**Hand-over after the customer visit: foldable camera quadcopter**

The customer sells hobby electronics to beginners who film on walks and at home. They want a small quadcopter with folding arms that lives in a jacket pocket or day bag. Their present model comes back mostly with worn-out motors. Volume is 100,000 a year.

What they need:
- Folded, with blades on: within 160 × 110 × 75 mm, the pouch they already stock.
- Open: no more than 320 mm either way over the turning rotors.
- Take-off mass under 250 g, the limit of the lightest drone class.
- Flight of 0.18 h (about 11 minutes) at an average 35 W from a 3.7 V pack.
- The pack changes with one hand and no tools, and charges by itself from a 5 V USB Micro-B lead.
- The front camera tilts from level to straight down in flight.
- It holds its place indoors, without satellite signals.
- Obstacle sensing on all four sides is sold as an extra. The owner fits it without tools.
- Drives last 200 flying hours; arms last 2,000 folds.
- It stays in one piece after a 1 m drop.
- Use is dry, in still air, at 0 to 40 °C. It must not charge when frozen.
- It works with their existing 2.4 GHz handset, which is outside our scope.

Cost: 24 US dollars ex works, without handset and pouch. They were firm on this.

Our side: we are a toy moulder with hand assembly benches. The benches have screwdrivers and soldering irons, and no automatic wiring. Tool money is tight, so a mould that serves only one corner of the aircraft needs a good reason.

# The design

**What the pouch, the clock and the scales ask**

Energy: 35 W × 0.18 h = 6.3 Wh. A 2,000 mAh cell at 3.7 V holds 7.4 Wh, so a flight uses 85% of it. A 1,500 mAh cell holds 5.6 Wh and falls short. I take the 2,000 mAh pouch cell, 27 × 60 × 10.5 mm and 36 g.

Mass: my budget is 155 g. The estimate by group is 53 (body) + 47 (pack) + 4 (camera head) + 48 (arms) + 19 (bells) + 6 (blades) = 177 g. I use 177 g for loads.

Load cases:
- Hover: 1.74 N over four rotors.
- Rotor reaction on an arm: 10 N·mm at peak motor torque.
- Landing on one leg at 3 g: 0.177 × 9.81 × 3 = 5.2 N.
- Drop from 1 m: 1.7 J.

What the last two do to arm and hinge is still to be worked out.

**Two rotor levels, so that the arms stack**

| Choice | Alternative | Why it loses |
|---|---|---|
| Rear arms 20 mm lower, folding under the front ones | All arms at one height | Parked rotors are 10.4 + 14.3 = 25 mm wide. Side by side they make 97 + 50 = 147 mm, against 110 |
| Direct-drive brushless motors | Small brushed motors with gears | Brushes this small typically wear out in tens of hours, against 200 |
| One servo tilts the camera; steadying is electronic | Three-axis gimbal | Three motors and drives where one servo meets the tilt target; the price cap decides |
| Obstacle module plugs onto the roof | Sensors built into the shell | Every buyer would pay for the extra |

The hinges stand at x ±22, y ±30.7 mm. Each arm opens 32° from the cross axis and folds through 117°. The motors stand at x ±76.5, y ±71. Rotors of about 133 mm diameter leave 9 mm between front and rear discs and 20 mm across.

The discs reach over the body to within 10 mm of its middle. The blades therefore run above the shell, and the tail slopes down under the rear pair.

**Lift from a 133 mm rotor**

Ideal hover power is T^1.5 / √(2ρA) = 1.74^1.5 / √(2 × 1.225 × 0.056) = 6.2 W, or 1.6 W a rotor. If the blades reach half of the ideal, each shaft needs 3.1 W. At 6,800 rpm that is 4.4 mN·m. The motor is rated at 5 and peaks at 10.

Four drives limited to 3.5 A, plus servo, video, lights and logic, draw 14 + 0.8 = 14.8 A. The battery contacts carry 15 A.

The shaft runs in two flanged 1.5 × 4 × 2 mm ball bearings, one at each end of a 6.5 mm tube. The bell is steel because it closes the magnets' flux. Blades hang loose on bushes, so spin lines them up and a strike swings them aside.

**An arm that a spring holds open**

Each hub turns on a hollow post of the lower shell, and the shell's side wall is the stop at both ends. A spring pushes a plunger into a flute that lies 6° past the stop, so the arm is pressed home without rattle.

- Spring: 18.5 N/mm × 0.85 mm = 16 N.
- Holding torque: 9.2 N × 3.46 mm + 16 N × 0.76 mm = 44 N·mm, against the rotor's 10.
- A frontal hit can push a front arm back past its detent: 44 / 54.5 = 0.8 N from straight ahead at the motor starts it, and little more carries it past. A stiffer spring or a lock must prevent this in flight.

The hub has 0.05 mm of play above and below. Over a 9.2 mm base this lets the motor rise 0.1 / 9.2 × 68 = 0.7 mm under thrust.

**Six moulds for twelve arm pieces**

Arms on one diagonal are alike, so two arm moulds and two root-cover moulds serve four corners. The undercovers are symmetrical about the beam and fit either hand. They differ only in leg length, 37 or 17 mm from the arm's top to the ground. One mould for each corner's piece would make twelve.

**Camera, hover and obstacle sensing**

The head weighs 4 g. Even with its mass 11 mm out at the lens it needs 0.4 mN·m. The 2 g servo gives 8 mN·m through two equal 30-tooth gears, so 90° of servo is 90° of camera. A bought video board in the belly carries a downward camera for holding place.

The obstacle module has four infrared emitters and one receiver under a dome. Two snap hooks hold it, and a peg lets it in one way round only.

**A pack for one thumb**

The pack slides in from the tail. A tongue under it drops a barb into a window of the lower shell. About 5 N at the tip frees it, and the same thumb draws the pack out. The charger, fuse, protection and Micro-B socket sit in the pack. A thermistor blocks charging outside 0 to 45 °C.

**What each piece is made of at 100,000 a year**

| Pieces | Material | Process and what it asks |
|---|---|---|
| Shells, arms, covers, camera housing and clamp, module housing, pack | ABS | Injection moulding; walls mostly 1.1 to 1.5 mm, drafted, mostly open toward the parting; side cores for the pack's latch, the module's windows and the camera's trunnion |
| Light strip, nose lens, cups, dome, prism | PC | Injection moulding; milky, smoked, infrared-black or clear |
| Blades, camera gear | PA6 | Injection moulding |
| Plunger, servo pinion | Acetal | Injection moulding; slides well on ABS and on nylon |
| Bells | Steel DC01 | Blanked, drawn, pierced, reamed, nickel plated; 1 mm sheet |
| Motor bases | Aluminium A380 | Die-cast; only seats and holes are cut |
| Laminations, 36 a set | Electrical steel | Progressive die, 0.35 mm sheet |
| Shafts | Stainless 420 | Headed, grooved, hardened, ground |
| Blade screws | Steel C10C | Cold-headed |
| Detent springs | Spring steel | Coiled, with closed ends |
| Barometer pad | Foam | Die-cut |
| Boards | FR4 | Etched and reflowed |

Cell, servo, cameras, bearings, magnets, windings and other screws are bought.

**Twelve motor wires through four hinges**

Three wires from each motor run through the hollow arm and pass close to the hub. The length that folding draws out lies as an S in the arm's root. Forks in the body hold the wires, so folding does not pull on the solder. All twelve are soldered from above, which suits our benches. Servo, video and lights have plugs.

**Building and opening it**

1. Build the motors, screw them to the arms, then fit root cover, plunger, spring and undercover.
2. Lay video board, camera, servo and clamp in the lower shell.
3. Seat the rear arms, then the front arms. Fit the main board and solder the wires.
4. Close the upper shell with six screws from below; four of them run up through the hinge posts.
5. Add blades, module and pack.

A blade changes with one screw. The pack is welded shut and is replaced whole. Pressing shafts, balancing rotors and welding packs need more than our benches have: equipment or a supplier must be found.

**Check against the brief**

| Target | Verdict |
|---|---|
| Folded 160 × 110 × 75 mm | Met: 144 × 97 × 64, blades parked |
| Open 320 mm | Met: 286 × 275 |
| Under 250 g | Met by estimate: 177 g, though 22 g over my budget; to be weighed |
| 0.18 h at 35 W, 3.7 V | Not shown: 6.3 of 7.4 Wh is nominal. The cell's curves at 9.5 A, cold and aged, must still give 6.3 Wh, or it must grow; flight to be tested |
| One-hand pack change | No tools needed; latch frees at about 5 N; the pull against the contacts is to be tested |
| USB charging, none when frozen | To be tested |
| Tilt from level to straight down | Met: 0 to 90° |
| Holding place indoors | To be tested |
| Obstacle extra without tools, four sides | Fitting met; sensing to be tested |
| 200 hours, 2,000 folds, 1 m drop | To be tested |
| 0 to 40 °C, dry | To be tested |
| Existing handset | 2.4 GHz radio fitted; pairing to be tested |
| 24 dollars | Not costed; shared moulds, a single servo and the plug-on extra serve it. A full costing must precede the moulds |

Weak spots that stay open:
- Total thrust is estimated at 280 g, only 1.6 times the weight; mass must fall, or drives and contacts grow.
- The rear blades clear the tail by an estimated 2.6 mm; blade bending and hinge play have yet to be taken off.
- Folded, the rear blades lie 0.3 mm under the front arms (30.2 against 30.5 mm above the floor). The hinges' play can close that gap, so they may rub. The 20 mm step between the arms must grow.
- The hinges run plastic on plastic, so their play will grow; acetal bushes in the hubs must slow this.

design.py (build123d, millimetres) builds the pieces and their assembly, and ends with product, the parts list, where each made piece names the folder of its shop programs. Part 1 of 3:

FILE: design.py
"""Foldable brushless camera quadcopter. The nose points to +y; the origin lies on the floor between the four motors."""
import functools
import math
from bisect import bisect

from build123d import *


WALL, DRAFT, LEAD_IN = 1.2, 1.0, 0.4  # mouldings

# Arms. An arm's origin is its pivot, with x along the beam and z = 0 on the beam's top.
PIVOT_X, PIVOT_Y = 22, 30.7
FRONT_Z, REAR_Z = 37, 17  # the rear rotors fold in under the front arms
SWEEP, FOLD = 32, 117
REACH, OFFSET = 67.6, 5.3  # the motor's axis from the pivot
ARM_DEPTH, ARM_WALL, BEAM_ROOT, BEAM_POD, POD_D = 5, 1.15, 9.6, 11.8, 21.2
HUB_R, FLANK_ANGLE = 5, 4.4
ROOT_SEAM, COVER_TOP, COVER_CORNER, COVER_END = -1.4, 1.4, 30, 34.6
ROOT_NOSE = [(COVER_END, -0.5), (COVER_END, 11.1), (COVER_CORNER, 13.3), (14, 15.4), (7, 16)]
ROOT_HEEL = 12.9  # the face that stops the open arm
POST_D, BORE_D, EAR_R, EAR_T, HUB_PLAY = 7.1, 7.3, 4.7, 1.3, 0.05  # hinge, and the play over and under its hub
DETENT, DETENT_ANGLE, DETENT_AIM = 0.7, 60, 5  # a flute's depth and half angle, and the plunger's line in the arm
DETENT_PAST, DETENT_RIDE = 6, 0.3  # each flute lies so many degrees past its stop, so that the plunger rides on its lip and presses the arm home
FLUTE_R = POST_D / 2 - 0.05 - DETENT
NOSE_R = FLUTE_R + DETENT_RIDE
PLUNGER_W, PLUNGER_H, PLUNGER_HEAD, PLUNGER_Z, PLUNGER_RANGE = 3, 3, (8.5, 9.5, 4), -3.4, (-0.8, 0.6)  # the head's span and width
PLUNGER_BEVEL, PLUNGER_PLAY = 0.6, 0.1
SPRING_D, SPRING_WIRE, SPRING_COILS, SPRING_FITTED, SPRING_FREE = 3, 0.6, 5, 6, 6.85  # 16 N on the post, which holds the arm with 44 N mm; 1 N off it
WIRE_D, WIRE_PITCH, WIRE_Y, WIRE_Z = 0.7, 0.75, 5.9, -4.4  # the motor leads, and where they pass the hub
ARM_SCREWS, ARM_BOSS_Z, POD_SCREWS, FLANGE_T = [(24, OFFSET), (53, OFFSET)], -4.2, [(3.6, 6.2), (3.6, -6.2)], 1.1
UNDER_T, BOWL_DEPTH, LEG_TOP, LEG_TIP = 1.5, 2.2, (1.4, 8.5, 2.7), (5.6, 8.1, 1.3)  # undercovers; a leg's span from the motor's axis and half its width

# Motors. A motor's origin is its mounting face.
CUP_D, CUP_BORE, CUP_FLOOR, CUP_H = 21.6, 19.4, 1.1, 3.9
BELL_D, BELL_T, BELL_R, BELL_RIM, BELL_TOP = 18.6, 1, 1.5, 2.4, 8.5
BELL_WINDOW, WINDOW_R, WINDOW_ANGLES = [(3.0, 0), (7.2, -2.9), (8.1, 0), (7.2, 2.9)], 0.9, (56, 124, 236, 304)
SHAFT_D, SHAFT_END, SHAFT_SEAT_D, COLLAR_D = 1.5, -2.1, 2, 2.7
CLIP_D, CLIP_T, GROOVE_D, GROOVE_W = 3, 0.3, 1.2, 0.4
BEARING_D, BEARING_W, BEARING_FLANGE_D, BEARING_FLANGE_T = 4, 2, 5, 0.6  # F681XZZ
BEARING_SEAT_D, SEAT_LEAD, JOURNAL_PLAY, END_PLAY = 4.02, 0.2, 0.005, 0.25  # the seat has room for retaining compound
BASE_D, BASE_T, TUBE_D, TUBE_TOP, STEP_D, STACK_Z = 14.4, 1.8, 5.4, 6.5, 6.6, 3.1
MOUNT_R, MOUNT_ANGLES, LEAD_R, LEAD_D = 5.5, (0, 120, 240), 5.2, 2.8  # three M1.6 on 11 mm
DOWEL_ANGLES, DOWEL_HOLE, DOWEL_H = (60, 300), 1.8, 2.4  # two dowels of the pod locate and clock cup and motor
STATOR_D, YOKE_D, TEETH, TOOTH_W, SHOE_T, SLOT_W = 14.8, 7.4, 9, 1.5, 0.6, 1.2
SHEET_T, SHEETS, STACK_KEY, COAT_T = 0.35, 9, (0.8, 0.4), 0.15  # the notch that lines the sheets up on their arbor, and the stack's epoxy coat
MAGNETS, MAGNET_T, MAGNET_H, MAGNET_ARC = 12, 0.6, 3.4, 25

# Blades. Rows: distance from the pivot, trailing and leading edge, their heights over the bell, thickness.
BLADE_PITCH_R, BLADE_HUB_D, BLADE_RIM_H, BLADE_BORE, BLADE_PLAY = 5.2, 6.3, 2.6, 2.6, 0.1  # the play lies under the screw's head
BLADE_ROWS = [(1.8, -2.2, 2.2, 0.75, 1.0, 1.4), (4, -3.3, 3.3, 0.8, 1.9, 1.5), (7, -4.7, 4.8, 0.6, 2.7, 1.4), (11, -6.1, 5.9, 0.4, 3.2, 1.3),
              (16, -7.2, 6.3, -0.3, 3.3, 1.2), (23, -7.9, 6.3, -0.8, 3.3, 1.1), (31, -8.1, 6.2, -0.5, 3.3, 1), (42, -7.4, 5.5, 0.55, 3.2, 0.9),
              (52, -5.4, 4.5, 1.6, 3.1, 0.8), (58, -3.7, 3.4, 2.15, 3.0, 0.75), (62, -2.5, 2.7, 2.3, 2.8, 0.7)]
BLADE_SHARES, BLADE_FULLNESS = [0, 0.3, 0.62, 0.87, 1], [0, 0.72, 1, 0.6, 0]  # the section's thickness along its chord
BLADE_EDGE, BLADE_TIP = 0.65, [(57, -5.5), (60.4, -2.6), (61.3, 2.3), (58, 5)]
SCREW_HEAD_D, SCREW_HEAD_H, RECESS_SPAN, RECESS_W, RECESS_DEPTH = 4.3, 1, 2, 0.5, 0.65
SCREW_D, SCREW_PITCH, SCREW_L, MOTOR_SCREW_L = 1.6, 0.35, 2.5, 4  # M1.6
BUSH_D, BUSH_H, BUSH_KNURL_D, BUSH_HEAD_D, BUSH_ENTRY = 2.4, 2, 2.48, 3.2, 0.4  # clinched standoff, and how far it stands over the bell

# Corners: side, end, and the angles of the rotor and of its two blades as they stand.
CORNERS = {"front right": (1, 1, 137, 3, 2), "front left": (-1, 1, 41, 1, 2), "rear left": (-1, -1, 137, 9, 11), "rear right": (1, -1, 44, -11, -11)}

PARKED = {1: (90, 88, -88), -1: (72, 99, -81)}  # front and rear: rotor and blades laid back along a B arm, before it folds
BLADE_SWING = (-130, 135)  # a B blade, until it meets its partner

# Upper shell. Rows: y, the crown's height, then x and z of the crown's crease, the canopy's edge, the flank's foot and the ledge.
SHELL_WALL = 1.3
DECK_ROWS = [(69, 40.0, 7.6, 39.8, 9.6, 39.5, 11.9, 39.0, 12.6, 30.2), (62, 42.2, 8.2, 42.0, 10.0, 41.5, 12.9, 40.7, 13.6, 30.2),
             (54.5, 43.9, 8.8, 43.6, 10.9, 43.0, 15.4, 41.8, 16.1, 30.2), (47, 45.0, 7.8, 44.8, 13.5, 43.7, 18.6, 42.0, 19.3, 30.2),
             (40, 45.5, 6.9, 45.3, 15.8, 43.5, 19.7, 42.0, 20.4, 30.2), (32.6, 45.7, 6.9, 45.5, 17.2, 42.7, 18.1, 42.0, 18.8, 30.2),
             (22, 45.7, 7.0, 45.5, 16.1, 43.8, 18.8, 41.8, 19.4, 30.2), (11, 45.2, 7.0, 45.0, 14.7, 44.1, 19.3, 41.0, 19.9, 30.2),
             (0, 43.9, 7.0, 43.7, 13.6, 43.1, 20.1, 38.8, 20.7, 30.2), (-11, 41.4, 7.0, 41.2, 13.2, 40.5, 20.4, 35.7, 21.1, 29.8),
             (-20, 38.0, 7.0, 37.7, 14.2, 36.4, 20.1, 32.1, 21.4, 28.4), (-29, 34.3, 7.0, 33.8, 16.2, 31.0, 19.2, 28.6, 22.0, 26.0),
             (-37.6, 31.5, 7.0, 30.8, 17.3, 26.8, 18.1, 26.2, 22.4, 24.5), (-50, 28.7, 7.0, 28.0, 17.3, 24.8, 18.1, 24.6, 22.1, 23.9),
             (-60, 26.7, 7.0, 26.3, 17.0, 24.8, 17.8, 24.7, 21.6, 24.3), (-70, 26.1, 7.0, 25.8, 16.5, 25.0, 17.3, 24.9, 20.5, 24.7)]
DECK_PLAN = [(0, 67.3), (10.9, 62.3), (11.6, 55.3), (14.6, 57.2), (23.3, 46), (23.3, -16), (23.1, -23.5), (25.1, -28.7), (26, -39), (24.8, -52),
             (23.3, -60.5), (21.3, -63.9), (18, -66.1), (10, -67.2), (0, -67.7)]
DECK_ROOM = [(0, 64), (8.5, 60), (9.5, 51), (15, 51), (22, 42), (22, -16), (21.8, -23.8), (23.8, -29), (24.7, -39), (23.5, -51.8), (22.6, -55.3),
             (19, -56.5), (4, -64.2), (0, -64.3)]
BROW_ROWS = [(79, 35.6), (72, 38.1), (66, 39.8), (60, 41.0), (52, 41.8), (40, 42.1), (25, 42.1), (9, 41.7)]  # y, crown of nose and shoulders
BROW_FALL = 2.1  # at 30 from the middle
BROW_PLAN = [(0, 76.4, 1.2), (16, 71.6, 1.2), (19.6, 69.3, 1.2), (25, 62.2, 1.5), (26.3, 58, 2.2), (26.9, 45, 2.3), (27, 18.3, 2.3), (23.3, 11.7, 1.2), (0, 11.7, 1)]  # x, y, bevel
SLOT_Z, WAIST_Z, HIP_Z, NOSE_Z, TAIL_Z = FRONT_Z + 1.6, 25, REAR_Z + 1.6, 33, 20.5  # heights of the seam
NOSE_PLATE = [(0, 72.8), (5.5, 71), (5.5, 63), (0, 63)]
NOSE_NOTCH = [(11.7, 62.3), (12.1, 56.6), (14.2, 57.8), (14, 66.4)]
CANOPY_FRONT = [(0, 74), (13, 74), (13, 61), (0, 67)]  # all that lies ahead of the canopy's bevelled V
SHIELD = [(0, 11), (13.9, 11), (12.9, 0.5), (12.3, -10.5), (6.4, -16.9), (0, -16.9)]
SPINE = [(0, -20.3), (5.9, -20.3), (9.3, -23.8), (7.7, -37.6), (6.1, -52), (4.4, -65.9), (0, -65.9)]
STRIP = [(0, -35.5), (3.5, -38), (2.6, -58.4), (0, -60.6)]
STRIP_SEAT = Plane((0, -37.6, 29.7), (1, 0, 0), (0, -0.214, 1))
TAIL_OPENING = [(19.3, -57.9), (7, -64.6), (11, -66), (17.2, -64.3), (19.6, -62.4)]
TAIL_HOOP = [(0, -65.3), (4.3, -65.3), (19.9, -57), (20.6, -63), (20.6, -70), (0, -70)]  # it lies a step under the deck, which ends in a bevelled V
PANEL_H, CANOPY_STEP, NOTCH_DEPTH, HOOP_STEP = 0.6, 0.5, 0.4, 0.8
BUTTON_Y, BUTTON_D, BUTTON_SLOT, BUTTON_NECK, BUTTON_ROOT, STEM_Y = -11.5, 5.3, 1.2, 3.2, -16.2, -10
PLEAT_W, PLEAT_Z, PLEAT_T, STEM_GAP, BUTTON_SWING = 0.9, 36.4, 1, 0.3, 4.2  # the neck hangs on a pleat, which takes the bending

# Lower shell. Rows: x and y at the chine, then x, y and z where the wall turns upright.
BELLY_Z, CHINE_Z, HULL_TOP = 7.5, 12, 40
FLOOR_Z = BELLY_Z + WALL
HULL_NOSE = [(0, 70.5, 0, 75.7, 28.5), (15, 67.5, 15.7, 71, 28.5), (17.4, 65.2, 19.2, 68.8, 29), (18.8, 60.5, 24.5, 61.9, 30), (18.8, 56.5, 25.8, 57.5, 31), (18.4, 53.2, 25.9, 53.2, 31)]
HULL_TAIL = [(19.6, -52.2, 23.2, -52.1, 17.5), (19.2, -56, 22.4, -56.1, 17.5), (15.2, -58, 15.6, -58.5, 17.5), (0, -58, 0, -58.5, 17.5)]
RECESS_END, WAIST_X = 48, 20.3
LEDGE_PLAN = [(0, 15.3), (23.1, 15.3), (23.1, -16), (22.9, -22), (0, -22)]
NOSE_SCREWS = [(18.6, 57.5), (-18.6, 57.5)]
VENT_YS, VENT_L, VENT_W, VENT_PITCH, VENTS = (7, -7, -21), 11, 1.3, 3, 7
KEEL_FRONT, KEEL_END, KEEL_Z, KEEL_LIP = -30, -60, 4.4, 0.5  # the channel in which the pack's latch runs and catches, and the lip that the barb first meets
GUIDE_X, GUIDE_T, POCKET_TOP = 15.15, 1.1, 23  # the pack's side guides, and the walls round its plug

# Camera and its drive
CAMERA_Y, CAMERA_Z, CAMERA_W, CAMERA_R, CAMERA_FACE, CAMERA_SEAM, HOOD_END = 58.5, 20, 19.8, 8, 8.5, -3, 11
TRUNNION_D, STUB_D, STUB_FLATS, CAMERA_SCREWS, LENS_D = 4.9, 4.4, 3.2, [(7.1, 3.8), (-7.1, -3.8)], 7
STUB_L, TRUNNION_PLAY, SADDLE_LIFT = 1, 0.2, 0.1  # the trunnions' running play, and the further room under the clamp's legs
NOTCH_X, NOTCH_Y, CLAMP_Z, LENS_Z = 10.3, 48.7, 32, 29.6
MODULE, GEAR_TEETH, GEAR_X, GEAR_W, BACKLASH = 0.5, 30, 12, 2.5, 0.1
SERVO_Y, SERVO_W, SERVO_L, SERVO_BACK, SERVO_FACE, LUG_X = CAMERA_Y - MODULE * GEAR_TEETH, 8, 16, -6, 9.5, 4.5
OUTPUT_D, OUTPUT_FLATS, OUTPUT_END = 3.4, 2.6, 12.4
VIDEO_Y, VIDEO_Z, VIDEO_SCREWS = 30.5, FLOOR_Z + 4.4, [(-7.5, 26), (7.5, 35)]

# Boards and battery
BOARD_Z, BOARD_T, SMALL_T = 30.4, 1, 0.8
BOARD_PLAN = [(0, 37.2), (14.5, 37.2), (14.5, 2), (19, 0), (19, -4), (14.5, -6), (14.5, -17), (0, -17)]
BOARD_SCREWS = [(17, -2), (-17, -2), (11.8, 21), (-11.8, 21)]
LIGHT_SIZE, LIGHT_SCREW_X, FRONT_LIGHT, REAR_LIGHT = (19, 7), 7, (65, 35.4), (-39.5, 25.3)
BAROMETER_AT, PAD_SIZE, PAD_R, SWITCH_H, SWITCH_TRAVEL = (-8, 0.3), (5, 5, 3), 1, 2.5, 0.2
BATTERY_Z, BATTERY_H, BATTERY_WALL, BATTERY_FRONT, BATTERY_X = FLOOR_Z + 0.3, 13.5, 1.1, 17.5, 15
BATTERY_PLAN = [(0, BATTERY_FRONT), (BATTERY_X - 0.5, BATTERY_FRONT), (BATTERY_X, BATTERY_FRONT - 1.1), (BATTERY_X, -58.8), (5.4, -59.6), (6.6, -66.3), (0, -66.3)]  # its tail is a grip
LATCH_ROOT, LATCH_Y, LATCH_END, LATCH_W, LATCH_T, LATCH_SWING = -39, -57.5, -66, 10, 2, 5
LATCH_GAP, LATCH_CATCH, LATCH_RAMP, LATCH_PLAY = (1.25, 2.8), 1.1, 3.2, 0.2  # the tongue hangs so far under the pack at its root and its tip; the pack's floor is its stop
CELL_SIZE, CELL_Y = (27, 60, 10.5), -26
PACK_BOARD_SIZE, PACK_BOARD_Y, PACK_BOARD_Z = (27.4, 11), 10.8, 7.1
CONTACT_X, SOCKET_W, SOCKET_L, SOCKET_H, PLUG_Y, USB_W, USB_H = 2, 8, 7, 4.5, 19.7, 8, 2.9  # blade contacts at 4 mm, and a USB Micro-B receptacle
PLUG_X, PLUG_FLANGE, FUNNEL = 4.6, (6.2, 18.8, 21.6), 0.6  # half the plug's width, its flange's half width, front and back, and the socket's lead-in
MOTOR_PADS, PHASE_PITCH, PAD_PITCH = {1: (12.9, 31.2), -1: (12.9, -11)}, 3.5, 2.4  # middle of the three pads for a front and a rear motor
VIDEO_PLUG, SERVO_PLUG, PLUG_H, AERIAL_PAD = (-4.4, 23.5), (4, 23.5), 4.3, (-12.6, 2.9)
LIGHT_PLUGS, LIGHT_WIRE_X = {1: (0, 33.8), -1: (0, -4.2)}, 3.4
CELL_TAB_X, CELL_PADS, SOCKET_PIN_Y = 10.6, {1: (-10.6, 3), -1: (-10.6, -2.2)}, 2.2  # plus and minus
NTC_SIZE, NTC_AT, NTC_PADS = (4, 0.5, 3), (10.5, CELL_Y + CELL_SIZE[1] / 2, 5.5), [(6.8, -4.3), (5.2, -4.3)]  # the thermistor on the cell's end, and its holes in the board

# Obstacle module. Its origin is the middle of its seat, under the dome.
SENSOR_Y, SENSOR_Z = 13.5, 46.1
SENSOR_W, SENSOR_FRONT, SENSOR_REAR, SENSOR_H, SENSOR_R, COLLAR_Y, COLLAR_STEP = 23, 15.2, -13.5, 14.6, 3.5, 8.7, 0.4
SENSOR_FOOT = [(0, 15.3), (11.7, 15.3), (11.7, 5), (12.9, 1), (12.9, -14.3), (0, -14.3)]
EAR_PLAN, EAR_Z = [(11, -5.2), (14.2, -4.7), (14.2, 6.7), (11, 7.2)], (5.9, 11)
DOME_D, DOME_Z, EYE_D, EYE_Z, EYE_Y = 5.4, SENSOR_H + 0.4, 2.6, 8.5, 1
SHROUD_BORE, DOME_BORE, DOME_FLANGE_D, DOME_FOOT, PRISM_D, PRISM_TOP = 8.8, 3.2, 7.4, SENSOR_H - WALL - 1, 2.5, DOME_Z + 0.9
KEY_AT, KEY_D, KEY_L = (-5, 6), 2.4, 6  # the peg that lets the module in one way round only
MODULE_PINS = ["+3V3", "GND", "DATA", "ECHO"]  # from left to right, on header and socket alike
SENSOR_BOARD_PLAN, HEADER_PITCH, HEADER_SOCKET_H = (-9.8, -11.2, 9.8, 12.8), 2, 8.5
SENSOR_BOARD_Z, SENSOR_SCREWS, HEADER_Y, HOOK_X, HOOK_L, HOOK_BARB = 5.5, [(6.4, 9.8), (-6.4, -8.6)], -2, 8.5, 9, 0.8

# Thread-forming screws: pilot hole, boss, clearance hole and well for the head
SMALL_PILOT, SMALL_BOSS, SMALL_CLEAR, SMALL_WELL = 1.1, 3, 1.6, 3.1
LARGE_PILOT, LARGE_BOSS, LARGE_CLEAR, LARGE_WELL = 1.35, 3.5, 1.9, 3.7
PIVOT_SEAT, PIVOT_BOSS = -4.9, -3.7  # from the arm's top

ON_FLOOR = (Align.CENTER, Align.CENTER, Align.MIN)
FORWARD = Plane((0, 0, 0), (1, 0, 0), (0, 1, 0))


def slope(degrees):
    return math.tan(math.radians(degrees))


def polar(r, degrees):
    return r * math.cos(math.radians(degrees)), r * math.sin(math.radians(degrees))


def both_sides(half):
    """A whole outline, anticlockwise, from its right half given front to back. Middle points on a straight edge are dropped."""
    half = [p for p, q in zip(half, [half[1], *half[:-1]]) if p[0] or p[1] != q[1]]
    return half[::-1] + [(-p[0], *p[1:]) for p in half if p[0]]


def rectangle(x0, y0, x1, y1):
    return [(x0, y0), (x1, y0), (x1, y1), (x0, y1)]


def inset(outline, by):
    """An anticlockwise outline moved inward; by is one distance, or one for each corner."""
    points, moved = [Vector(p[0], p[1]) for p in outline], []
    for k, p in enumerate(points):
        a, b = (p - points[k - 1]).normalized(), (points[(k + 1) % len(points)] - p).normalized()
        step = Vector(-a.Y - b.Y, a.X + b.X) * ((by[k] if isinstance(by, list) else by) / (1 + a.dot(b)))
        moved.append((p.X + step.X, p.Y + step.Y))
    return moved


def ring(outline, z, corner=0):
    """The edges of an outline at one height, or at one for each corner, with its corners rounded from that far back."""
    points, arcs = [Vector(p[0], p[1], z[k] if isinstance(z, list) else z) for k, p in enumerate(outline)], []
    for k, p in enumerate(points):
        a, b = p - points[k - 1], points[(k + 1) % len(points)] - p
        back = min(corner[k] if isinstance(corner, list) else corner, 0.48 * a.length, 0.48 * b.length)
        arcs.append((p - a.normalized() * back, p, p + b.normalized() * back, back))
    edges = []
    for (start, p, end, back), after in zip(arcs, arcs[1:] + arcs[:1]):
        edges += [Edge.make_bezier(start, p, end)] * bool(back) + [Edge.make_line(end, after[0])]
    return edges


def skin(*levels, corner=0):
    """A faceted solid through levels (outline, height) of as many corners each; the first and the last are flat."""
    rings = [ring(outline, z, corner) for outline, z in levels]
    faces = [Face(Wire(rings[0])), Face(Wire(rings[-1]))]
    for lower, upper in zip(rings, rings[1:]):
        for a, b in zip(lower, upper):
            p, q, r, t = a @ 0, a @ 1, b @ 1, b @ 0
            flat = a.geom_type == GeomType.LINE and abs((q - p).cross(t - p).normalized().dot(r - p)) < 1e-8
            faces.append(Face(Wire.make_polygon([p, q, r, t])) if flat else Face.make_surface_from_curves(a, b))
    return Solid(Shell(faces)).fix()


def prism(outline, z0, z1, draft=0, corner=0):
    """The outline at z0, narrowing toward z1 by the draft."""
    if not draft:
        return Solid.extrude(Face(Wire(ring(outline, z0, corner))), (0, 0, z1 - z0))
    return skin((outline, z0), (inset(outline, abs(z1 - z0) * slope(draft)), z1), corner=corner)


def peg(d, z0, z1, draft=0.5):
    """A boss or core pin: d across at its tip z0, growing toward its root z1."""
    plane, length = Plane((0, 0, z0), z_dir=(0, 0, z1 - z0)), abs(z1 - z0)
    return Solid.make_cone(d / 2, d / 2 + length * slope(draft), length, plane) if draft else Solid.make_cylinder(d / 2, length, plane)


def dowel(d, z0, z1, lead=LEAD_IN):
    """A boss as peg gives it, with a lead-in chamfer at its tip z0."""
    z = z0 + math.copysign(lead, z1 - z0)
    return peg(d - 2 * lead, z0, z, 45) + peg(d, z, z1)


def mouth(d, z, inward, lead=LEAD_IN):
    """The lead-in of a hole of that diameter, which opens at z and runs up (1) or down (-1)."""
    return peg(d - 0.2, z + inward * (lead + 0.1), z - inward * 0.1, 45)


def rib(x0, y0, x1, y1, z0, z1):
    """A rib of that plan at its tip z0, growing toward its root z1."""
    return prism(rectangle(x0, y0, x1, y1), z0, z1, -0.6)


def across(profile, half=60):
    """A side profile (y, z) carried right across the body."""
    return Solid.extrude(Face(Wire.make_polygon([(-half, y, z) for y, z in profile])), (2 * half, 0, 0))


def along(profile, y0, y1):
    """A cross profile (x, z) carried along the body."""
    return Solid.extrude(Face(Wire.make_polygon([(x, y0, z) for x, z in profile])), (0, y1 - y0, 0))


def pair(shape):
    return [shape, shape.mirror(Plane.YZ)]


def faired(rows, count):
    """Rows at even steps, on smooth curves that pass through the given ones and never overshoot them."""
    rows = sorted(rows)
    rates = [[(v - u) / (b[0] - a[0]) for u, v in zip(a, b)] for a, b in zip(rows, rows[1:])]
    slopes = [rates[0], *([2 * p * q / (p + q) if p * q > 0 else 0 for p, q in zip(a, b)] for a, b in zip(rates, rates[1:])), rates[-1]]
    out = []
    for i in range(count):
        s = rows[0][0] + (rows[-1][0] - rows[0][0]) * i / (count - 1)
        k = min(bisect([r[0] for r in rows], s) - 1, len(rows) - 2)
        h = rows[k + 1][0] - rows[k][0]
        t = (s - rows[k][0]) / h
        out.append([(1 + 2 * t) * (1 - t) ** 2 * a + t * (1 - t) ** 2 * h * p + t * t * (3 - 2 * t) * b + t * t * (t - 1) * h * q
                    for a, b, p, q in zip(rows[k], rows[k + 1], slopes[k], slopes[k + 1])])
    return out


def arm_place(corner):
    side, end = CORNERS[corner][:2]
    return Location((side * PIVOT_X, end * PIVOT_Y, FRONT_Z if end > 0 else REAR_Z), (0, 0, end * (SWEEP if side > 0 else 180 - SWEEP)))


def hand(corner):
    """1 for the B arms and blades, which turn anticlockwise; -1 for their mirror images, the A ones."""
    return CORNERS[corner][0] * CORNERS[corner][1]


# ---------------------------------------------------------------- shells

def deck_line(row):
    """Half of the deck's cross section, from the crown out to the bevel."""
    line = [(0, row[1]), *zip(row[2::2], row[3::2])]
    return [*line, (28, line[-1][1] - 0.7 * (28 - line[-1][0]))]


def deck_height(x, y):
    line = deck_line(min(faired(DECK_ROWS, 280), key=lambda row: abs(row[0] - y)))
    (x0, z0), (x1, z1) = next((a, b) for a, b in zip(line, line[1:]) if abs(x) <= b[0])
    return z0 + (z1 - z0) * (abs(x) - x0) / (x1 - x0)


def brow_height(x, y):
    return min(faired(BROW_ROWS, 141), key=lambda row: abs(row[0] - y))[1] - BROW_FALL * (x / 30) ** 2


def crowned(left, right, rise):
    return Edge.make_bezier(left, (left + right) / 2 + Vector(0, 0, 2 * rise), right)


@functools.cache
def deck(wall=0):
    """Canopy, flanks, hips and tail as one creased loft; with wall, the room under them."""
    rows, sections = faired(DECK_ROWS, 20), []
    for k, row in enumerate(rows):
        y, line = row[0], deck_line(row)
        if wall:
            before, after = rows[max(k - 1, 0)], rows[min(k + 1, len(rows) - 1)]
            normal = wall * math.hypot(1, (after[5] - before[5]) / (after[0] - before[0]))
            top, crease, _, foot, ledge, edge = inset([(-7, line[1][1]), (-7, 0), (40, 0), *line[::-1]], normal)[:2:-1]
            shoulder = min(line[2][0] - 0.3 * wall, foot[0] - 0.7)
            rise = (line[2][0] - shoulder) * (line[1][1] - line[2][1]) / (line[2][0] - line[1][0])
            line = [top, crease, (shoulder, line[2][1] + rise - 1.08 * normal), foot, ledge, (28, line[5][1] - 1.25 * normal)]
        else:
            step = min(CANOPY_STEP, 0.6 * (line[2][1] - line[3][1]))
            line.insert(3, (line[2][0] + 0.6 * step, line[2][1] - step - 0.1 * step * (line[2][1] - line[3][1])))
        right = [Vector(x, y, z) for x, z in [*line[1:], (28, 4)]]
        left = [Vector(-p.X, y, p.Z) for p in right]
        edges = [crowned(left[0], right[0], line[0][1] - line[1][1]), Edge.make_line(right[-1], left[-1])]
        for side in (right, left):
            edges += [crowned(side[0], side[1], 0.015 * abs(side[1].X - side[0].X)), *(Edge.make_line(a, b) for a, b in zip(side[1:], side[2:]))]
        sections.append(Wire(edges))
    return Solid.make_loft(sections)


@functools.cache
def brow_crown():
    """The gentle crown of the nose and shoulders."""
    sections = []
    for y, z in faired(BROW_ROWS, 9):
        corners = [Vector(30, y, z - BROW_FALL), Vector(30, y, 20), Vector(-30, y, 20), Vector(-30, y, z - BROW_FALL)]
        sections.append(Wire([crowned(corners[3], corners[0], BROW_FALL), *(Edge.make_line(a, b) for a, b in zip(corners, corners[1:]))]))
    return Solid.make_loft(sections)


def brow(wall=0):
    """Nose and shoulders with their bevelled edge; with wall, the room under them."""
    plan = both_sides(BROW_PLAN)
    edge = [brow_height(x, y) - 0.7 * bevel - 0.5 * wall for x, y, bevel in plan]
    rounds = [0 if wall or y < 20 else 2 for _, y, _ in plan]
    with BuildPart() as body:
        add(skin((inset(plan, wall - 0.25), 24), (inset(plan, wall), edge), (inset(plan, 3.5 + wall / 2), [z + 2.9 - 0.5 * wall for z in edge]),
                 (inset(plan, 4.2 + wall / 2), 50), corner=rounds))
        add(Pos(0, 0, -1.03 * wall) * brow_crown(), mode=Mode.INTERSECT)
    return body.part


def upper_room(wall):
    with BuildPart() as room:
        add(deck(wall))
        add(prism(inset(both_sides(DECK_ROOM), wall - SHELL_WALL - 0.05), 8, 50, 0.7), mode=Mode.INTERSECT)
        add(brow(wall))
    return room.part


def below_seam(rise):
    """All that lies under the seam of the shells, which climbs from the waist to the front arm's slot at y = rise."""
    return across([(-100, -20), (110, -20), (110, NOSE_Z), (64, NOSE_Z), (53.5, SLOT_Z), (rise + 1.5, SLOT_Z), (rise, WAIST_Z), (-12, WAIST_Z),
                   (-22, HIP_Z), (-53, HIP_Z), (-57, TAIL_Z), (-100, TAIL_Z)])


def battery_arch():
    half, top = BATTERY_X + 0.4, BATTERY_Z + BATTERY_H + 0.3
    return along([(-half - 0.2, 15), (half + 0.2, 15), (half, top), (-half, top)], -100, -54)


def bevelled(height, outline, lean, depth=0.6):
    """An upright solid whose sides lean in where they pass through the surface of that height; with a negative lean, out."""
    heights, foot = [height(x, y) for x, y in outline], inset(outline, -0.3 * lean)
    return skin((foot, min(heights) - 2), (foot, [z - depth for z in heights]), (inset(outline, 0.7 * lean), [z + 1.6 for z in heights]), (inset(outline, 0.72 * lean), max(heights) + 3))


def panel(crown, height, half, lean=1.7):
    """A panel that stands proud of a crown, with bevelled sides."""
    return (Pos(0, 0, PANEL_H) * crown) & bevelled(height, both_sides(half), lean)


def recess(crown, height, outline, depth):
    """A shallow recess in a crown, with bevelled sides."""
    return bevelled(height, outline, -1.7, depth + 0.2) - Pos(0, 0, -depth) * crown


def shell_recesses():
    """A notch on each side of the canopy's nose, and the step down to the tail's hoop."""
    return [*pair(recess(brow_crown(), brow_height, NOSE_NOTCH, NOTCH_DEPTH)), recess(deck(), deck_height, both_sides(TAIL_HOOP), HOOP_STEP)]


def placed(shape, places):
    return [Pos(*place) * shape for place in places]


def pivots():
    return [tuple(arm_place(corner).position) for corner in CORNERS]


def light_screws():
    return [(x, y, z) for y, z in (FRONT_LIGHT, REAR_LIGHT) for x in (LIGHT_SCREW_X, -LIGHT_SCREW_X)]


def upper_fittings():
    """Bosses and ribs that hang from the roof."""
    with BuildPart() as fittings:
        for z in (FRONT_Z, REAR_Z):  # the bosses enter the posts, and their ribs, one of them along the open arm, keep the hubs from rocking
            y = math.copysign(PIVOT_Y, z - WAIST_Z)
            foot = z + COVER_TOP + HUB_PLAY
            ribs = [rib(-0.5, -4.6, 0.5, 4.6, foot, 48), Rot(0, 0, math.copysign(SWEEP, y)) * rib(0, -0.5, 4.6, 0.5, foot, 48)]
            add(pair(Pos(PIVOT_X, y) * (dowel(LARGE_BOSS, z + PIVOT_BOSS, 48) + ribs)))
        add(placed(peg(LARGE_BOSS, CLAMP_Z + WALL, 48), NOSE_SCREWS) + placed(peg(SMALL_BOSS, 0, 12), light_screws()))
        inner, outer = GUIDE_X, GUIDE_X + GUIDE_T  # the pack's guides run unbroken, and wall the motor leads off from it
        add(pair(prism([(inner + 0.8, -54), (outer + 0.8, -54), (outer, -49), (outer, -25), (inner, -25), (inner, -49)], HIP_Z + 0.1, 40, -0.6)))
        add(pair(rib(11, -61.5, 12, -20, BATTERY_Z + BATTERY_H + 0.3, 42)))
        add(pair(prism([(17.9, 9), (18.9, 9), (17.6, 18), (16.6, 18)], WAIST_Z, 48, -0.6)))  # fences behind the air inlets
        with Locations((0, SENSOR_Y + HEADER_Y)):
            add(rib(-HOOK_X - 1.2, -4.4, HOOK_X + 1.2, 4.4, SENSOR_Z - HOOK_L, 48))  # collar of the module's socket
        add(split(prism(inset(both_sides(STRIP), -1.7), 22, 40), STRIP_SEAT, mode=Mode.PRIVATE))
    return fittings.part


def module_seat():
    """The opening that takes the obstacle module's hooks and header."""
    return Pos(0, SENSOR_Y + HEADER_Y) * rib(-HOOK_X - 0.1, -3.3, HOOK_X + 0.1, 3.3, SENSOR_Z + 1, SENSOR_Z - HOOK_L - 2)


def button_slot():
    """The slot that leaves the power button as a tab of the shell."""
    with BuildPart() as slot:
        with BuildSketch(Plane.XY.offset(36)):
            for gap, mode in ((BUTTON_SLOT, Mode.ADD), (0, Mode.SUBTRACT)):
                with Locations((0, BUTTON_Y)):
                    Circle(BUTTON_D / 2 + gap, mode=mode)
                    Rectangle(BUTTON_NECK + 2 * gap, BUTTON_Y - BUTTON_ROOT, align=(Align.CENTER, Align.MAX), mode=mode)
        extrude(amount=10)
    return slot.part


def pleat_groove():
    return rib(-BUTTON_NECK / 2 - 0.5, BUTTON_ROOT + 0.07, BUTTON_NECK / 2 + 0.5, BUTTON_ROOT + PLEAT_W, PLEAT_Z, 42)


@functools.cache
def make_upper_shell():
    with BuildPart() as hollow:
        add(upper_room(SHELL_WALL))
        add(below_seam(10))
        add(upper_fittings(), mode=Mode.SUBTRACT)
    with BuildPart() as shell:
        add(deck())
        add(prism(inset(both_sides(DECK_PLAN), -0.15), 12, 50, 0.7, [3 * (y < -20) for _, y in both_sides(DECK_PLAN)]), mode=Mode.INTERSECT)
        add(bevelled(deck_height, both_sides(CANOPY_FRONT), -1.2), mode=Mode.SUBTRACT)
        plinth = Pos(0, SENSOR_Y) * prism(inset(both_sides(SENSOR_FOOT), 0.6), SENSOR_Z, 42.5, -2, [4.5, 0, 0, 1.5, 1.5, 0, 0, 4.5])
        add([brow(), plinth, panel(deck(), deck_height, SPINE)])
        add([panel(deck(), deck_height, SHIELD, 0.9), panel(brow_crown(), brow_height, NOSE_PLATE)])
        add(shell_recesses(), mode=Mode.SUBTRACT)
        add(hollow.part, mode=Mode.SUBTRACT)
        neck = across([(y, deck_height(0, y) + PANEL_H - dz) for y, dz in ((BUTTON_ROOT + 0.1, 1.05), (BUTTON_ROOT + 0.1, 3), (BUTTON_Y - 0.5, 3), (BUTTON_Y - 1, 1.05))], 2.4)
        pilots = placed(peg(LARGE_PILOT, 1.8, PIVOT_BOSS - 1), pivots()) + placed(peg(LARGE_PILOT, CLAMP_Z + 6.5, CLAMP_Z), NOSE_SCREWS) + placed(peg(SMALL_PILOT, 3.7, -1), light_screws())
        add([battery_arch(), *pair(prism(TAIL_OPENING, 19.5, 30.5, -1.5, 1.2)), prism(both_sides(STRIP), 23, 40), module_seat(), neck + button_slot(), *pilots], mode=Mode.SUBTRACT)
        with Locations((KEY_AT[0], SENSOR_Y + KEY_AT[1])):
            add(peg(KEY_D + 0.3, SENSOR_Z - 3, SENSOR_Z + 1, 0), mode=Mode.SUBTRACT)
        add(rib(0.08 - BUTTON_NECK / 2, BUTTON_ROOT - PLEAT_T, BUTTON_NECK / 2 - 0.08, BUTTON_ROOT + PLEAT_W + PLEAT_T, PLEAT_Z - PLEAT_T, deck_height(0, BUTTON_ROOT) + 0.2))
        add(pleat_groove(), mode=Mode.SUBTRACT)
        with Locations((0, STEM_Y)):
            add(peg(2, BOARD_Z + BOARD_T + SWITCH_H + STEM_GAP, 41))
    return shell.part


def make_light_strip():
    outline = inset(both_sides(STRIP), 0.08)
    with BuildPart() as strip:
        with BuildSketch(Plane(STRIP_SEAT.origin, (1, 0, 0), -STRIP_SEAT.y_dir)):
            Polygon((-5, -1), (5, -1), (5, 2.1), (0, 2.8), (-5, 2.1), align=None)
        extrude(amount=30, both=True)
        add(prism(outline, 20, 40), mode=Mode.INTERSECT)
        flange = split(prism(inset(outline, -1.5), 20, 40), STRIP_SEAT, Keep.BOTTOM, mode=Mode.PRIVATE)
        add(split(flange, STRIP_SEAT.offset(-1), mode=Mode.PRIVATE))
        add(split(prism(inset(outline, 1.1), 20, 40), STRIP_SEAT.offset(1.3), Keep.BOTTOM, mode=Mode.PRIVATE), mode=Mode.SUBTRACT)
    return strip.part


@functools.cache
def hull(wall=0):
    """The lower shell's tub, whose sides are the arms' stops, open and folded; with wall, the room in it."""
    stop, flank, upright = PIVOT_X - HUB_R - 0.02, slope(90 + SWEEP - FOLD + FLANK_ANGLE), 24
    bend = PIVOT_Y - HUB_R * slope((90 + SWEEP - FOLD + FLANK_ANGLE) / 2)
    sides = []
    for end, z in ((1, FRONT_Z), (-1, REAR_Z)):
        x = stop - (z - ARM_DEPTH - CHINE_Z) * slope(DRAFT)
        sides += [(x, end * RECESS_END), (x, end * bend), (WAIST_X, end * (bend - (WAIST_X - x) / flank))][::end]
    rows = both_sides([*((x, y, x1, y1, z) for x, y, x1, y1, z in HULL_NOSE), *((x, y, 0, 0, 0) for x, y in sides), *HULL_TAIL])
    chine = [r[:2] for r in rows]
    heights = [r[4] or (upright if r[1] > -40 else HULL_TAIL[0][4]) for r in rows]
    leaning = inset(chine, [(CHINE_Z - z) * slope(DRAFT) for z in heights])
    knuckle = [(math.copysign(r[2], r[0]), r[3]) if r[4] else p for r, p in zip(rows, leaning)]
    top = inset(knuckle, [(z - HULL_TOP) * slope(DRAFT) for z in heights])
    with BuildPart() as tub:
        add(skin((inset(chine, 2 + 0.55 * wall), BELLY_Z + wall), (inset(chine, wall), CHINE_Z + 0.3 * wall),
                 (inset(knuckle, wall), [z + 0.3 * wall for z in heights]), (inset(top, wall), HULL_TOP + 0.3 * wall)))
        add(prism(rectangle(-NOTCH_X - wall, NOTCH_Y - wall, NOTCH_X + wall, 90), BELLY_Z - 1, 45, 0.7), mode=Mode.SUBTRACT)
    return tub.part


def battery_bay(y0, y1):
    half = BATTERY_X
    return along([(half + 0.6, 32), (-half - 0.6, 32), (-half - 0.3, FLOOR_Z + 2.5), (1.5 - half, FLOOR_Z), (half - 1.5, FLOOR_Z), (half + 0.3, FLOOR_Z + 2.5)], y0, y1)


def latch_channel(end=KEEL_END - 1):
    half = LATCH_W / 2 + 0.4
    return prism(rectangle(-half, end, half, KEEL_FRONT), KEEL_Z, FLOOR_Z + 0.1, -0.6)


def hinge_notch(corner, x1):
    """The gap in the tub's wall over a hinge's ear, which the hub and the motor leads pass. At the rear a thinner wall stays between them and the pack."""
    side, end = CORNERS[corner][:2]
    ys = sorted((end * (PIVOT_Y - 5.4), end * (PIVOT_Y + 8.4)))
    xs = sorted((side * (14.5 if end > 0 else GUIDE_X + GUIDE_T), side * x1))
    return prism(rectangle(xs[0], ys[0], xs[1], ys[1]), arm_place(corner).position.Z - ARM_DEPTH - HUB_PLAY, 50, -3 if end > 0 else -0.6)


def lead_forks():
    """The motor leads are pressed into a fork beside each hinge and fixed with a dab of silicone, so that folding never pulls at their solder."""
    seat, y, half = FRONT_Z - ARM_DEPTH - HUB_PLAY, PIVOT_Y + WIRE_Y, 1.5 * WIRE_PITCH
    front = [rib(15.8, y0, 16.9, y1, seat + 3, seat - 0.3) for y0, y1 in ((y - half - 1.6, y - half), (y + half, y + half + 2))]
    rear = rib(GUIDE_X + 0.3, -22.5, 19.2, -21.3, 26.5, HIP_Z) + rib(GUIDE_X + 0.3, -22.5, 17.4, -21.3, HIP_Z + 0.5, CHINE_Z - 1) - rib(16.8, -23, 17.8, -21, 23, 27)
    return [half for fork in (*front, rear) for half in pair(fork)]


def trunnion_slots(grow=0):
    r = (TRUNNION_D + TRUNNION_PLAY) / 2 + grow
    with BuildPart() as slots:
        with BuildSketch(Plane((0, CAMERA_Y, CAMERA_Z), (0, 1, 0), (1, 0, 0))):
            Circle(r)
            Polygon((-r, 0), (r, 0), (r + 0.3, 13), (-r - 0.3, 13), align=None)
        extrude(amount=NOTCH_X + WALL + 0.2, both=True)
    return slots.part


def detent_vee(tip, length):
    """The detent's V, pointing to -x with its tip at x = tip."""
    flat, half = 0.15, 0.15 + length * slope(DETENT_ANGLE)
    return [(tip, flat), (tip, -flat), (tip + length, -half), (tip + length, half)]


def hinge_post(end):
    """The right ear and its hollow post, with a flute for each end of the fold; z = 0 on the arm's top."""
    seat = -ARM_DEPTH - HUB_PLAY
    with BuildPart() as post:
        with BuildSketch(Plane.XY.offset(seat)):
            Circle(EAR_R)
            Polygon((-7.5, -5.3), (0, -EAR_R), (0, EAR_R), (-7.5, 8.2), align=None)
        extrude(amount=-EAR_T)
        add(dowel(POST_D - 0.1, COVER_TOP - 0.1, seat))
        gusset = [(-7.5, seat - EAR_T - 2.8), (-5, seat - EAR_T - 2.8), (0, seat - EAR_T), (0, seat - 0.5), (-7.5, seat - 0.5)]
        add([along(gusset, y - 0.55, y + 0.55) for y in (-3.3, 3.3)])
        vee = detent_vee(FLUTE_R, 1.5)  # it flares at the top, and cams the plunger back as the arm goes on
        flute = skin((vee, seat), ([(x - 0.05, y) for x, y in vee], 0), ([(x - 0.45, y) for x, y in vee], COVER_TOP))
        add([Rot(0, 0, SWEEP + DETENT_AIM - turn) * flute for turn in (-DETENT_PAST, FOLD + DETENT_PAST)], mode=Mode.SUBTRACT)
        add([peg(LARGE_WELL, PIVOT_BOSS, 2), mouth(LARGE_WELL, COVER_TOP - 0.1, -1, 0.3), peg(LARGE_WELL, PIVOT_SEAT, -8), peg(LARGE_CLEAR, -6, 0, 0)], mode=Mode.SUBTRACT)
    return Pos(PIVOT_X, end * PIVOT_Y, FRONT_Z if end > 0 else REAR_Z) * (post.part if end > 0 else post.part.mirror(Plane.XZ))


def lower_fittings():
    """Posts and ribs that stand on the floor."""
    with BuildPart() as fittings:
        add(placed(peg(LARGE_WELL + 2.2, CLAMP_Z, BELLY_Z), NOSE_SCREWS) + placed(peg(SMALL_BOSS, VIDEO_Z, BELLY_Z), VIDEO_SCREWS))
        add([rib(min(x, 1.6 * x), y - 0.55, max(x, 1.6 * x), y + 0.55, WAIST_Z - 1, BELLY_Z) for x, y in BOARD_SCREWS])
        add(pair(prism(rectangle(11.3, BATTERY_FRONT, 12.3, 20), BELLY_Z, FLOOR_Z + 3)) + pair(prism(rectangle(11, -54, 12, 16), BELLY_Z, BATTERY_Z)))  # battery stops and rails
        x, front, back = PLUG_FLANGE  # the plug's flange stands in a pocket, which takes the push and pull; its front is the pack's stop
        add([rib(-11.5, back + 0.12, 11.5, back + 0.12 + WALL, POCKET_TOP, BELLY_Z), *pair(rib(x + 0.2, front - 0.5, x + 1.2, back + 0.5, POCKET_TOP, BELLY_Z)),
             *pair(rib(PLUG_X + 0.2, BATTERY_FRONT + 0.04, 9, front - 0.12, POCKET_TOP, BELLY_Z))])
        x = BATTERY_X + 0.1  # tapered guides centre the pack's nose before the blades meet it
        add(pair(prism([(x, 15), (x, 7), (x + 1.2, 2), (21, 2), (21, 3), (x + 2, 3), (x + GUIDE_T, 7.2), (x + GUIDE_T, 15)], POCKET_TOP - 1, BELLY_Z, -0.6)))
        add(pair(prism([(GUIDE_X, -24), (GUIDE_X, -40), (GUIDE_X + 1, -45), (17.5, -45), (17.5, -24)], HIP_Z + 0.5, BELLY_Z, -0.6)))  # between the rear leads and the pack
        back = SERVO_Y - SERVO_W / 2  # the servo's cradle
        add([rib(x - 0.6, back - 1, x + 0.6, NOTCH_Y, CAMERA_Z - SERVO_W / 2, BELLY_Z) for x in (SERVO_BACK + 2, LUG_X - 1.3, LUG_X + 1.3)])
        add([rib(x - 0.65, back - 1.4, x + 0.65, back - 0.1, CAMERA_Z + 1, BELLY_Z) for x in (SERVO_BACK + 2, LUG_X - 1.3)])
    return fittings.part

@functools.cache
def make_lower_shell():
    with BuildPart() as shell:
        add(hull())
        add(below_seam(15.3), mode=Mode.INTERSECT)
        add([hinge_notch(corner, PIVOT_X) for corner in CORNERS] + [lens_seat(), clamp_seat()], mode=Mode.SUBTRACT)
        ledge = across([(-22, HIP_Z), (-19.6, HIP_Z), (-11.6, WAIST_Z - WALL), (16, WAIST_Z - WALL), (16, WAIST_Z), (-12, WAIST_Z)])
        bezel = Pos(0, VIDEO_Y) * peg(9, BELLY_Z - 0.7, BELLY_Z + 0.1, 40)
        keel = prism(rectangle(-LATCH_W / 2 - 0.4 - WALL, KEEL_END, LATCH_W / 2 + 0.4 + WALL, KEEL_FRONT + WALL), KEEL_Z - WALL, FLOOR_Z, -0.6)
        keel += prism(rectangle(-LATCH_W / 2, KEEL_END - KEEL_LIP, LATCH_W / 2, KEEL_END + 1), KEEL_Z - WALL, KEEL_Z)
        add([ledge & prism(both_sides(LEDGE_PLAN), HIP_Z - 1, WAIST_Z + 1), bezel, keel, *pair(hinge_post(1)), *pair(hinge_post(-1))])
        add(hull(WALL) - lower_fittings(), mode=Mode.SUBTRACT)
        add(placed(peg(SMALL_BOSS, BOARD_Z, FLOOR_Z - 0.2), BOARD_SCREWS) + lead_forks())
        wells = placed(peg(LARGE_WELL, CLAMP_Z - WALL, 5) + peg(LARGE_CLEAR, 25, 35, 0), NOSE_SCREWS)
        pilots = placed(peg(SMALL_PILOT, BOARD_Z - 5, BOARD_Z + 1), BOARD_SCREWS) + placed(peg(SMALL_PILOT, VIDEO_Z - 4, VIDEO_Z + 1), VIDEO_SCREWS)
        add([battery_bay(-70, -54), latch_channel(), trunnion_slots(), Pos(0, VIDEO_Y) * peg(5.4, FLOOR_Z + 0.1, BELLY_Z - 0.8, 25), *wells, *pilots], mode=Mode.SUBTRACT)
        with BuildSketch(Plane.XY.offset(BELLY_Z - 1)):  # vents
            with Locations(*((0, y) for y in VENT_YS)):
                with GridLocations(VENT_PITCH, 0, VENTS, 1):
                    SlotOverall(VENT_L, VENT_W, rotation=90)
        extrude(amount=WALL + 1.1, mode=Mode.SUBTRACT)
        window = rectangle(-LATCH_W / 2 - 0.3, LATCH_Y - LATCH_PLAY, LATCH_W / 2 + 0.3, LATCH_Y + LATCH_RAMP + 0.8)  # for the latch's barb
        add(prism(window, KEEL_Z - 2, KEEL_Z + 0.1), mode=Mode.SUBTRACT)
    return shell.part


def clamp_seat():
    return prism(rectangle(-12.5, NOTCH_Y - 2, 12.5, 66), CLAMP_Z, 45)


def lens_seat():
    return across([(65.5, LENS_Z), (90, LENS_Z), (90, 45), (65, 45)])


def make_nose_lens():
    front = [(x, y) for _, _, x, y, _ in HULL_NOSE[:4]]
    outline = both_sides([*front, (0, front[-1][1])])
    with BuildPart() as lens:
        add(prism(inset(outline, -0.1), LENS_Z, NOSE_Z - 0.05, DRAFT))
        add(prism(inset(outline, WALL), LENS_Z + 1.1, 35, -DRAFT), mode=Mode.SUBTRACT)
        add(prism(rectangle(-30, 65.6, 30, 90), LENS_Z, NOSE_Z, DRAFT), mode=Mode.INTERSECT)
        add(pair(prism(rectangle(NOTCH_X + WALL + 0.1, 66.2, NOTCH_X + WALL + 1.5, 69), LENS_Z, LENS_Z - 1.3, 8)))  # lugs that locate it beside the camera's bay
    return lens.part


# ---------------------------------------------------------------- arms

def root_outline():
    """The arm's root: the flank that stops it folded, the nose, and the heel that stops it open; two corners round off to the hub."""
    first, last = 180 - SWEEP, 270 + FLANK_ANGLE
    step = (last - first) / 4
    heel = Vector(*polar(HUB_R, first)) + Vector(*polar(ROOT_HEEL, first - 90))
    flank = (COVER_CORNER, COVER_CORNER * slope(FLANK_ANGLE) - HUB_R / math.cos(math.radians(FLANK_ANGLE)))
    return [flank, *ROOT_NOSE, (heel.X, heel.Y), *(polar(HUB_R / math.cos(math.radians(step)), first + k * step) for k in (1, 3))]


ROOT_ROUNDS = [0, 0, 0, 0, 0, 0, 0, 3, 3]


def beam_outline(start):
    right = [(start, BEAM_ROOT), (COVER_END, BEAM_ROOT), (REACH - 9, BEAM_POD), (REACH - 3, BEAM_POD)]
    return [(x, OFFSET - w / 2) for x, w in right] + [(x, OFFSET + w / 2) for x, w in right[::-1]]


def arm_room(wall):
    with BuildPart() as room:
        add(prism(inset(beam_outline(6), wall), -ARM_DEPTH - 1, -wall, DRAFT))
        add(prism(inset(root_outline(), wall), -ARM_DEPTH - 1, ROOT_SEAM - wall, DRAFT, ROOT_ROUNDS))
        with Locations((REACH, OFFSET)):
            add(peg(POD_D - 0.2 - 2 * wall, -wall, -ARM_DEPTH - 1, DRAFT))
    return room.part


def dowels():
    return [polar(MOUNT_R, a) for a in DOWEL_ANGLES]


def motor_holes(z0, z1):
    """Screw holes, the way for the leads and room for the shaft's clip, about the motor's axis."""
    with BuildPart() as holes:
        with BuildSketch(Plane.XY.offset(z0)):
            Circle(3)
            with Locations(*(polar(MOUNT_R, a) for a in MOUNT_ANGLES)):
                Circle(0.9)
            with Locations((-LEAD_R + 0.4, 0)):
                SlotOverall(7, 2.8)
        extrude(amount=z1 - z0)
    return holes.part


def detent_channel():
    """Along the plunger's line: its guide, the pocket whose ends stop its head, and the spring's room with a ramp at its end. The undercover closes it."""
    (front, back, head), (out, lift), end = PLUNGER_HEAD, PLUNGER_RANGE, PLUNGER_HEAD[1] + SPRING_FITTED
    steps = [(2, front + out, PLUNGER_W), (front + out, back + lift, head), (back + lift, end, SPRING_D)]
    right = [(x, -width / 2 - PLUNGER_PLAY) for x0, x1, width in steps for x in (x0, x1)]
    ramp = along([(end - 1, -ARM_DEPTH - 1), (end + 0.7, -ARM_DEPTH - 1), (end, 0.7 - ARM_DEPTH), (end - 1, 0.7 - ARM_DEPTH)], right[-1][1], -right[-1][1])
    return prism(right + [(x, -y) for x, y in right[::-1]], -ARM_DEPTH - 1, PLUNGER_Z + PLUNGER_H / 2 + PLUNGER_PLAY) + ramp


def detent_roof(grow, top):
    """The hump over the detent, under the root cover."""
    half, end = PLUNGER_HEAD[2] / 2 + 1.1 + grow, PLUNGER_HEAD[1] + SPRING_FITTED + 1.3 + grow
    return Rot(0, 0, DETENT_AIM) * prism(rectangle(2, -half, end, half), ROOT_SEAM - 0.5, top)


@functools.cache
def make_arm_b():
    aim, end = Rot(0, 0, DETENT_AIM), PLUNGER_HEAD[1] + SPRING_FITTED + 1.5
    with BuildPart() as arm:
        beam = beam_outline(2)
        add(skin((beam, -ARM_DEPTH), (inset(beam, 0.08), -0.4), (inset(beam, 0.45), 0)))
        add(prism(root_outline(), -ARM_DEPTH, ROOT_SEAM, DRAFT, ROOT_ROUNDS))
        with Locations((REACH, OFFSET)):
            add(peg(POD_D - 0.2, 0, -ARM_DEPTH, DRAFT))
        add(detent_roof(0, -0.6))
        detent_walls = aim * prism([(1, -7), (end, -7), (end, 2.7), (12, 2.7), (11, 3.2), (1, 3.2)], -ARM_DEPTH - 1.5, 0, -0.6)
        add(arm_room(ARM_WALL) - detent_walls, mode=Mode.SUBTRACT)
        add([peg(2 * HUB_R - 0.5, 0, -2), peg(2 * HUB_R - 0.5, -ARM_DEPTH, -1.7)])
        add([peg(BORE_D - 0.1, 0.5, -ARM_DEPTH - 0.5), mouth(BORE_D, -ARM_DEPTH, 1, 0.3), aim * detent_channel(), lead_notch()], mode=Mode.SUBTRACT)
        with Locations(ARM_SCREWS[0]):
            add(peg(SMALL_BOSS + 0.3, -2, 1, 0), mode=Mode.SUBTRACT)
        with Locations(ARM_SCREWS[1]):
            add(peg(SMALL_BOSS, ARM_BOSS_Z, -0.5))
            add(peg(SMALL_PILOT, -0.8, ARM_BOSS_Z), mode=Mode.SUBTRACT)
        for x, y in POD_SCREWS:  # bosses beside the leg, each with a web to the pod's wall
            with Locations(Location((REACH + x, OFFSET + y), math.degrees(math.atan2(y, x)))):
                add([peg(SMALL_BOSS, -ARM_DEPTH, -0.5), rib(0, -0.9, 2.6, 0.9, -ARM_DEPTH, -0.5)])
                add(peg(SMALL_PILOT, -1.4, -ARM_DEPTH), mode=Mode.SUBTRACT)
        with Locations((REACH, OFFSET)):
            add(motor_holes(-2, 1), mode=Mode.SUBTRACT)
            add(placed(dowel(DOWEL_HOLE - 0.12, DOWEL_H, -0.5, 0.3), dowels()))
    return arm.part


def lead_notch():
    """The gap in the heel's wall, next to the hub, where the motor leads leave the arm."""
    return Rot(0, 0, -SWEEP) * prism(rectangle(-HUB_R - 1, WIRE_Y - 1.6, -2.8, WIRE_Y + 2.3), -ARM_DEPTH - 1, ROOT_SEAM - ARM_WALL, 0.6)


def make_detent_plunger():
    """The origin lies on the hinge's axis. Both ends of the nose are bevelled, so that it rides onto the post either way up."""
    (front, back, head), neck, half = PLUNGER_HEAD, PLUNGER_W / 2, PLUNGER_H / 2

    def outline(tip):
        right = [*detent_vee(tip, (neck - 0.15) / slope(DETENT_ANGLE))[1:3], (front, -neck), (front, -head / 2), (back, -head / 2)]
        return right + [(x, -y) for x, y in right[::-1]]

    nose, set_back = outline(NOSE_R), outline(NOSE_R + PLUNGER_BEVEL)
    with BuildPart() as plunger:
        add(skin((set_back, -half), (nose, PLUNGER_BEVEL - half), (nose, half - PLUNGER_BEVEL), (set_back, half)))
    return plunger.part


def make_detent_spring():
    with BuildPart() as spring:
        Cylinder(SPRING_D / 2, SPRING_FITTED, align=ON_FLOOR)
        Hole(SPRING_D / 2 - SPRING_WIRE)
    return spring.part


def make_arm_a():
    with BuildPart() as arm:
        add(mirror(make_arm_b(), Plane.XZ, mode=Mode.PRIVATE))
    return arm.part


def cover_room(grow):
    """What the root cover leaves free for the arm's beam and hub."""
    with BuildPart() as room:
        add(prism(inset(root_outline(), 2.4 - grow), -3, grow, DRAFT))
        add(prism(rectangle(0, OFFSET - BEAM_ROOT / 2 - 0.05 - grow, 40, OFFSET + BEAM_ROOT / 2 + 0.05 + grow), -3, grow))
        add([prism(rectangle(-8, -8, 5.5 + grow, 5 + grow), -3, grow), detent_roof(0.15 + grow, grow)])
    return room.part


@functools.cache
def make_root_cover_b():
    outline = inset(root_outline(), 0.06)
    skirt = [-0.45, 0.95, 0.95, -0.45, -0.45, -0.45, -0.4, 0.95, 0.95]
    top = inset(outline, [2.1, 0.9, 0.9, 2.1, 2.1, 1.6, 1, 0.3, 0.3])
    top[1:3] = [(COVER_CORNER + 1.5, y) for y in (OFFSET - 4.3, OFFSET + 4.3)]
    with BuildPart() as cover:
        add(skin((outline, ROOT_SEAM), (inset(outline, 0.05), skirt), (top, COVER_TOP), corner=ROOT_ROUNDS))
        add(cover_room(0), mode=Mode.SUBTRACT)
        add(peg(BORE_D - 0.1, 2, -2, 0), mode=Mode.SUBTRACT)
        with Locations(ARM_SCREWS[0]):
            add(peg(SMALL_BOSS, ARM_BOSS_Z, 0.5))
            add(peg(SMALL_PILOT, 0, ARM_BOSS_Z), mode=Mode.SUBTRACT)
    return cover.part


def make_root_cover_a():
    with BuildPart() as cover:
        add(mirror(make_root_cover_b(), Plane.XZ, mode=Mode.PRIVATE))
    return cover.part


def leg(length, wall=0):
    """A leg under the pod, or the hollow in it."""
    top, share = -ARM_DEPTH - 1, 0.6 if wall else 1
    end = [a + (b - a) * share for a, b in zip((*LEG_TOP, top), (*LEG_TIP, -length))]
    return skin(*((rectangle(REACH + x0 + wall, wall - y, REACH + x1 - wall, y - wall), z) for x0, x1, y, z in ((*LEG_TOP, top + wall), end)), corner=1.2 - 0.7 * wall)


def undercover(length):
    """Closes the arm from below; its origin lies on the beam's middle line, so that it fits both hands."""
    top, bottom = -ARM_DEPTH, -ARM_DEPTH - UNDER_T
    right = [(6.2, 9.7), (COVER_CORNER, 8), (COVER_END, 5.8), (COVER_END + 1.2, BEAM_ROOT / 2), (REACH - 9, BEAM_POD / 2), (REACH - 3, BEAM_POD / 2)]
    outline = [(x, -y) for x, y in right] + right[::-1]
    with BuildPart() as cover:
        add(skin((inset(outline, 0.9), bottom), (inset(outline, 0.03), top - 0.5), (outline, top)))
        with BuildSketch(Plane.XZ.shift_origin((REACH, 0, 0))):
            Polygon((0, top - BOWL_DEPTH), (POD_D / 2 - 1.7, top - BOWL_DEPTH), (POD_D / 2 - 0.05, top - 0.7), (POD_D / 2 - 0.02, top), (0, top), align=None)
        revolve(axis=Axis((REACH, 0, 0), (0, 0, 1)))
        add(leg(length))
        with Locations(*((REACH + x, y) for x, y in POD_SCREWS)):
            add([peg(SMALL_WELL, top - FLANGE_T, top - BOWL_DEPTH - 1), peg(SMALL_CLEAR, bottom, 0, 0)], mode=Mode.SUBTRACT)
        add(leg(length, 1), mode=Mode.SUBTRACT)
        for y in (-3.05, 3.05):  # lips that locate it in the beam
            add(prism(rectangle(COVER_END + 2, y - 0.5, 46, y + 0.5), top - 0.5, top + 1.2))
        with Locations(*((x, 0) for x, _ in ARM_SCREWS)):
            add(peg(SMALL_WELL + 1.7, ARM_BOSS_Z, top - 0.5, 5))
            add(peg(SMALL_WELL, ARM_BOSS_Z - FLANGE_T, bottom - 1), mode=Mode.SUBTRACT)
            add(peg(SMALL_CLEAR, bottom, 0, 0), mode=Mode.SUBTRACT)
    return cover.part


def make_front_undercover():
    return undercover(FRONT_Z)


def make_rear_undercover():
    return undercover(REAR_Z)
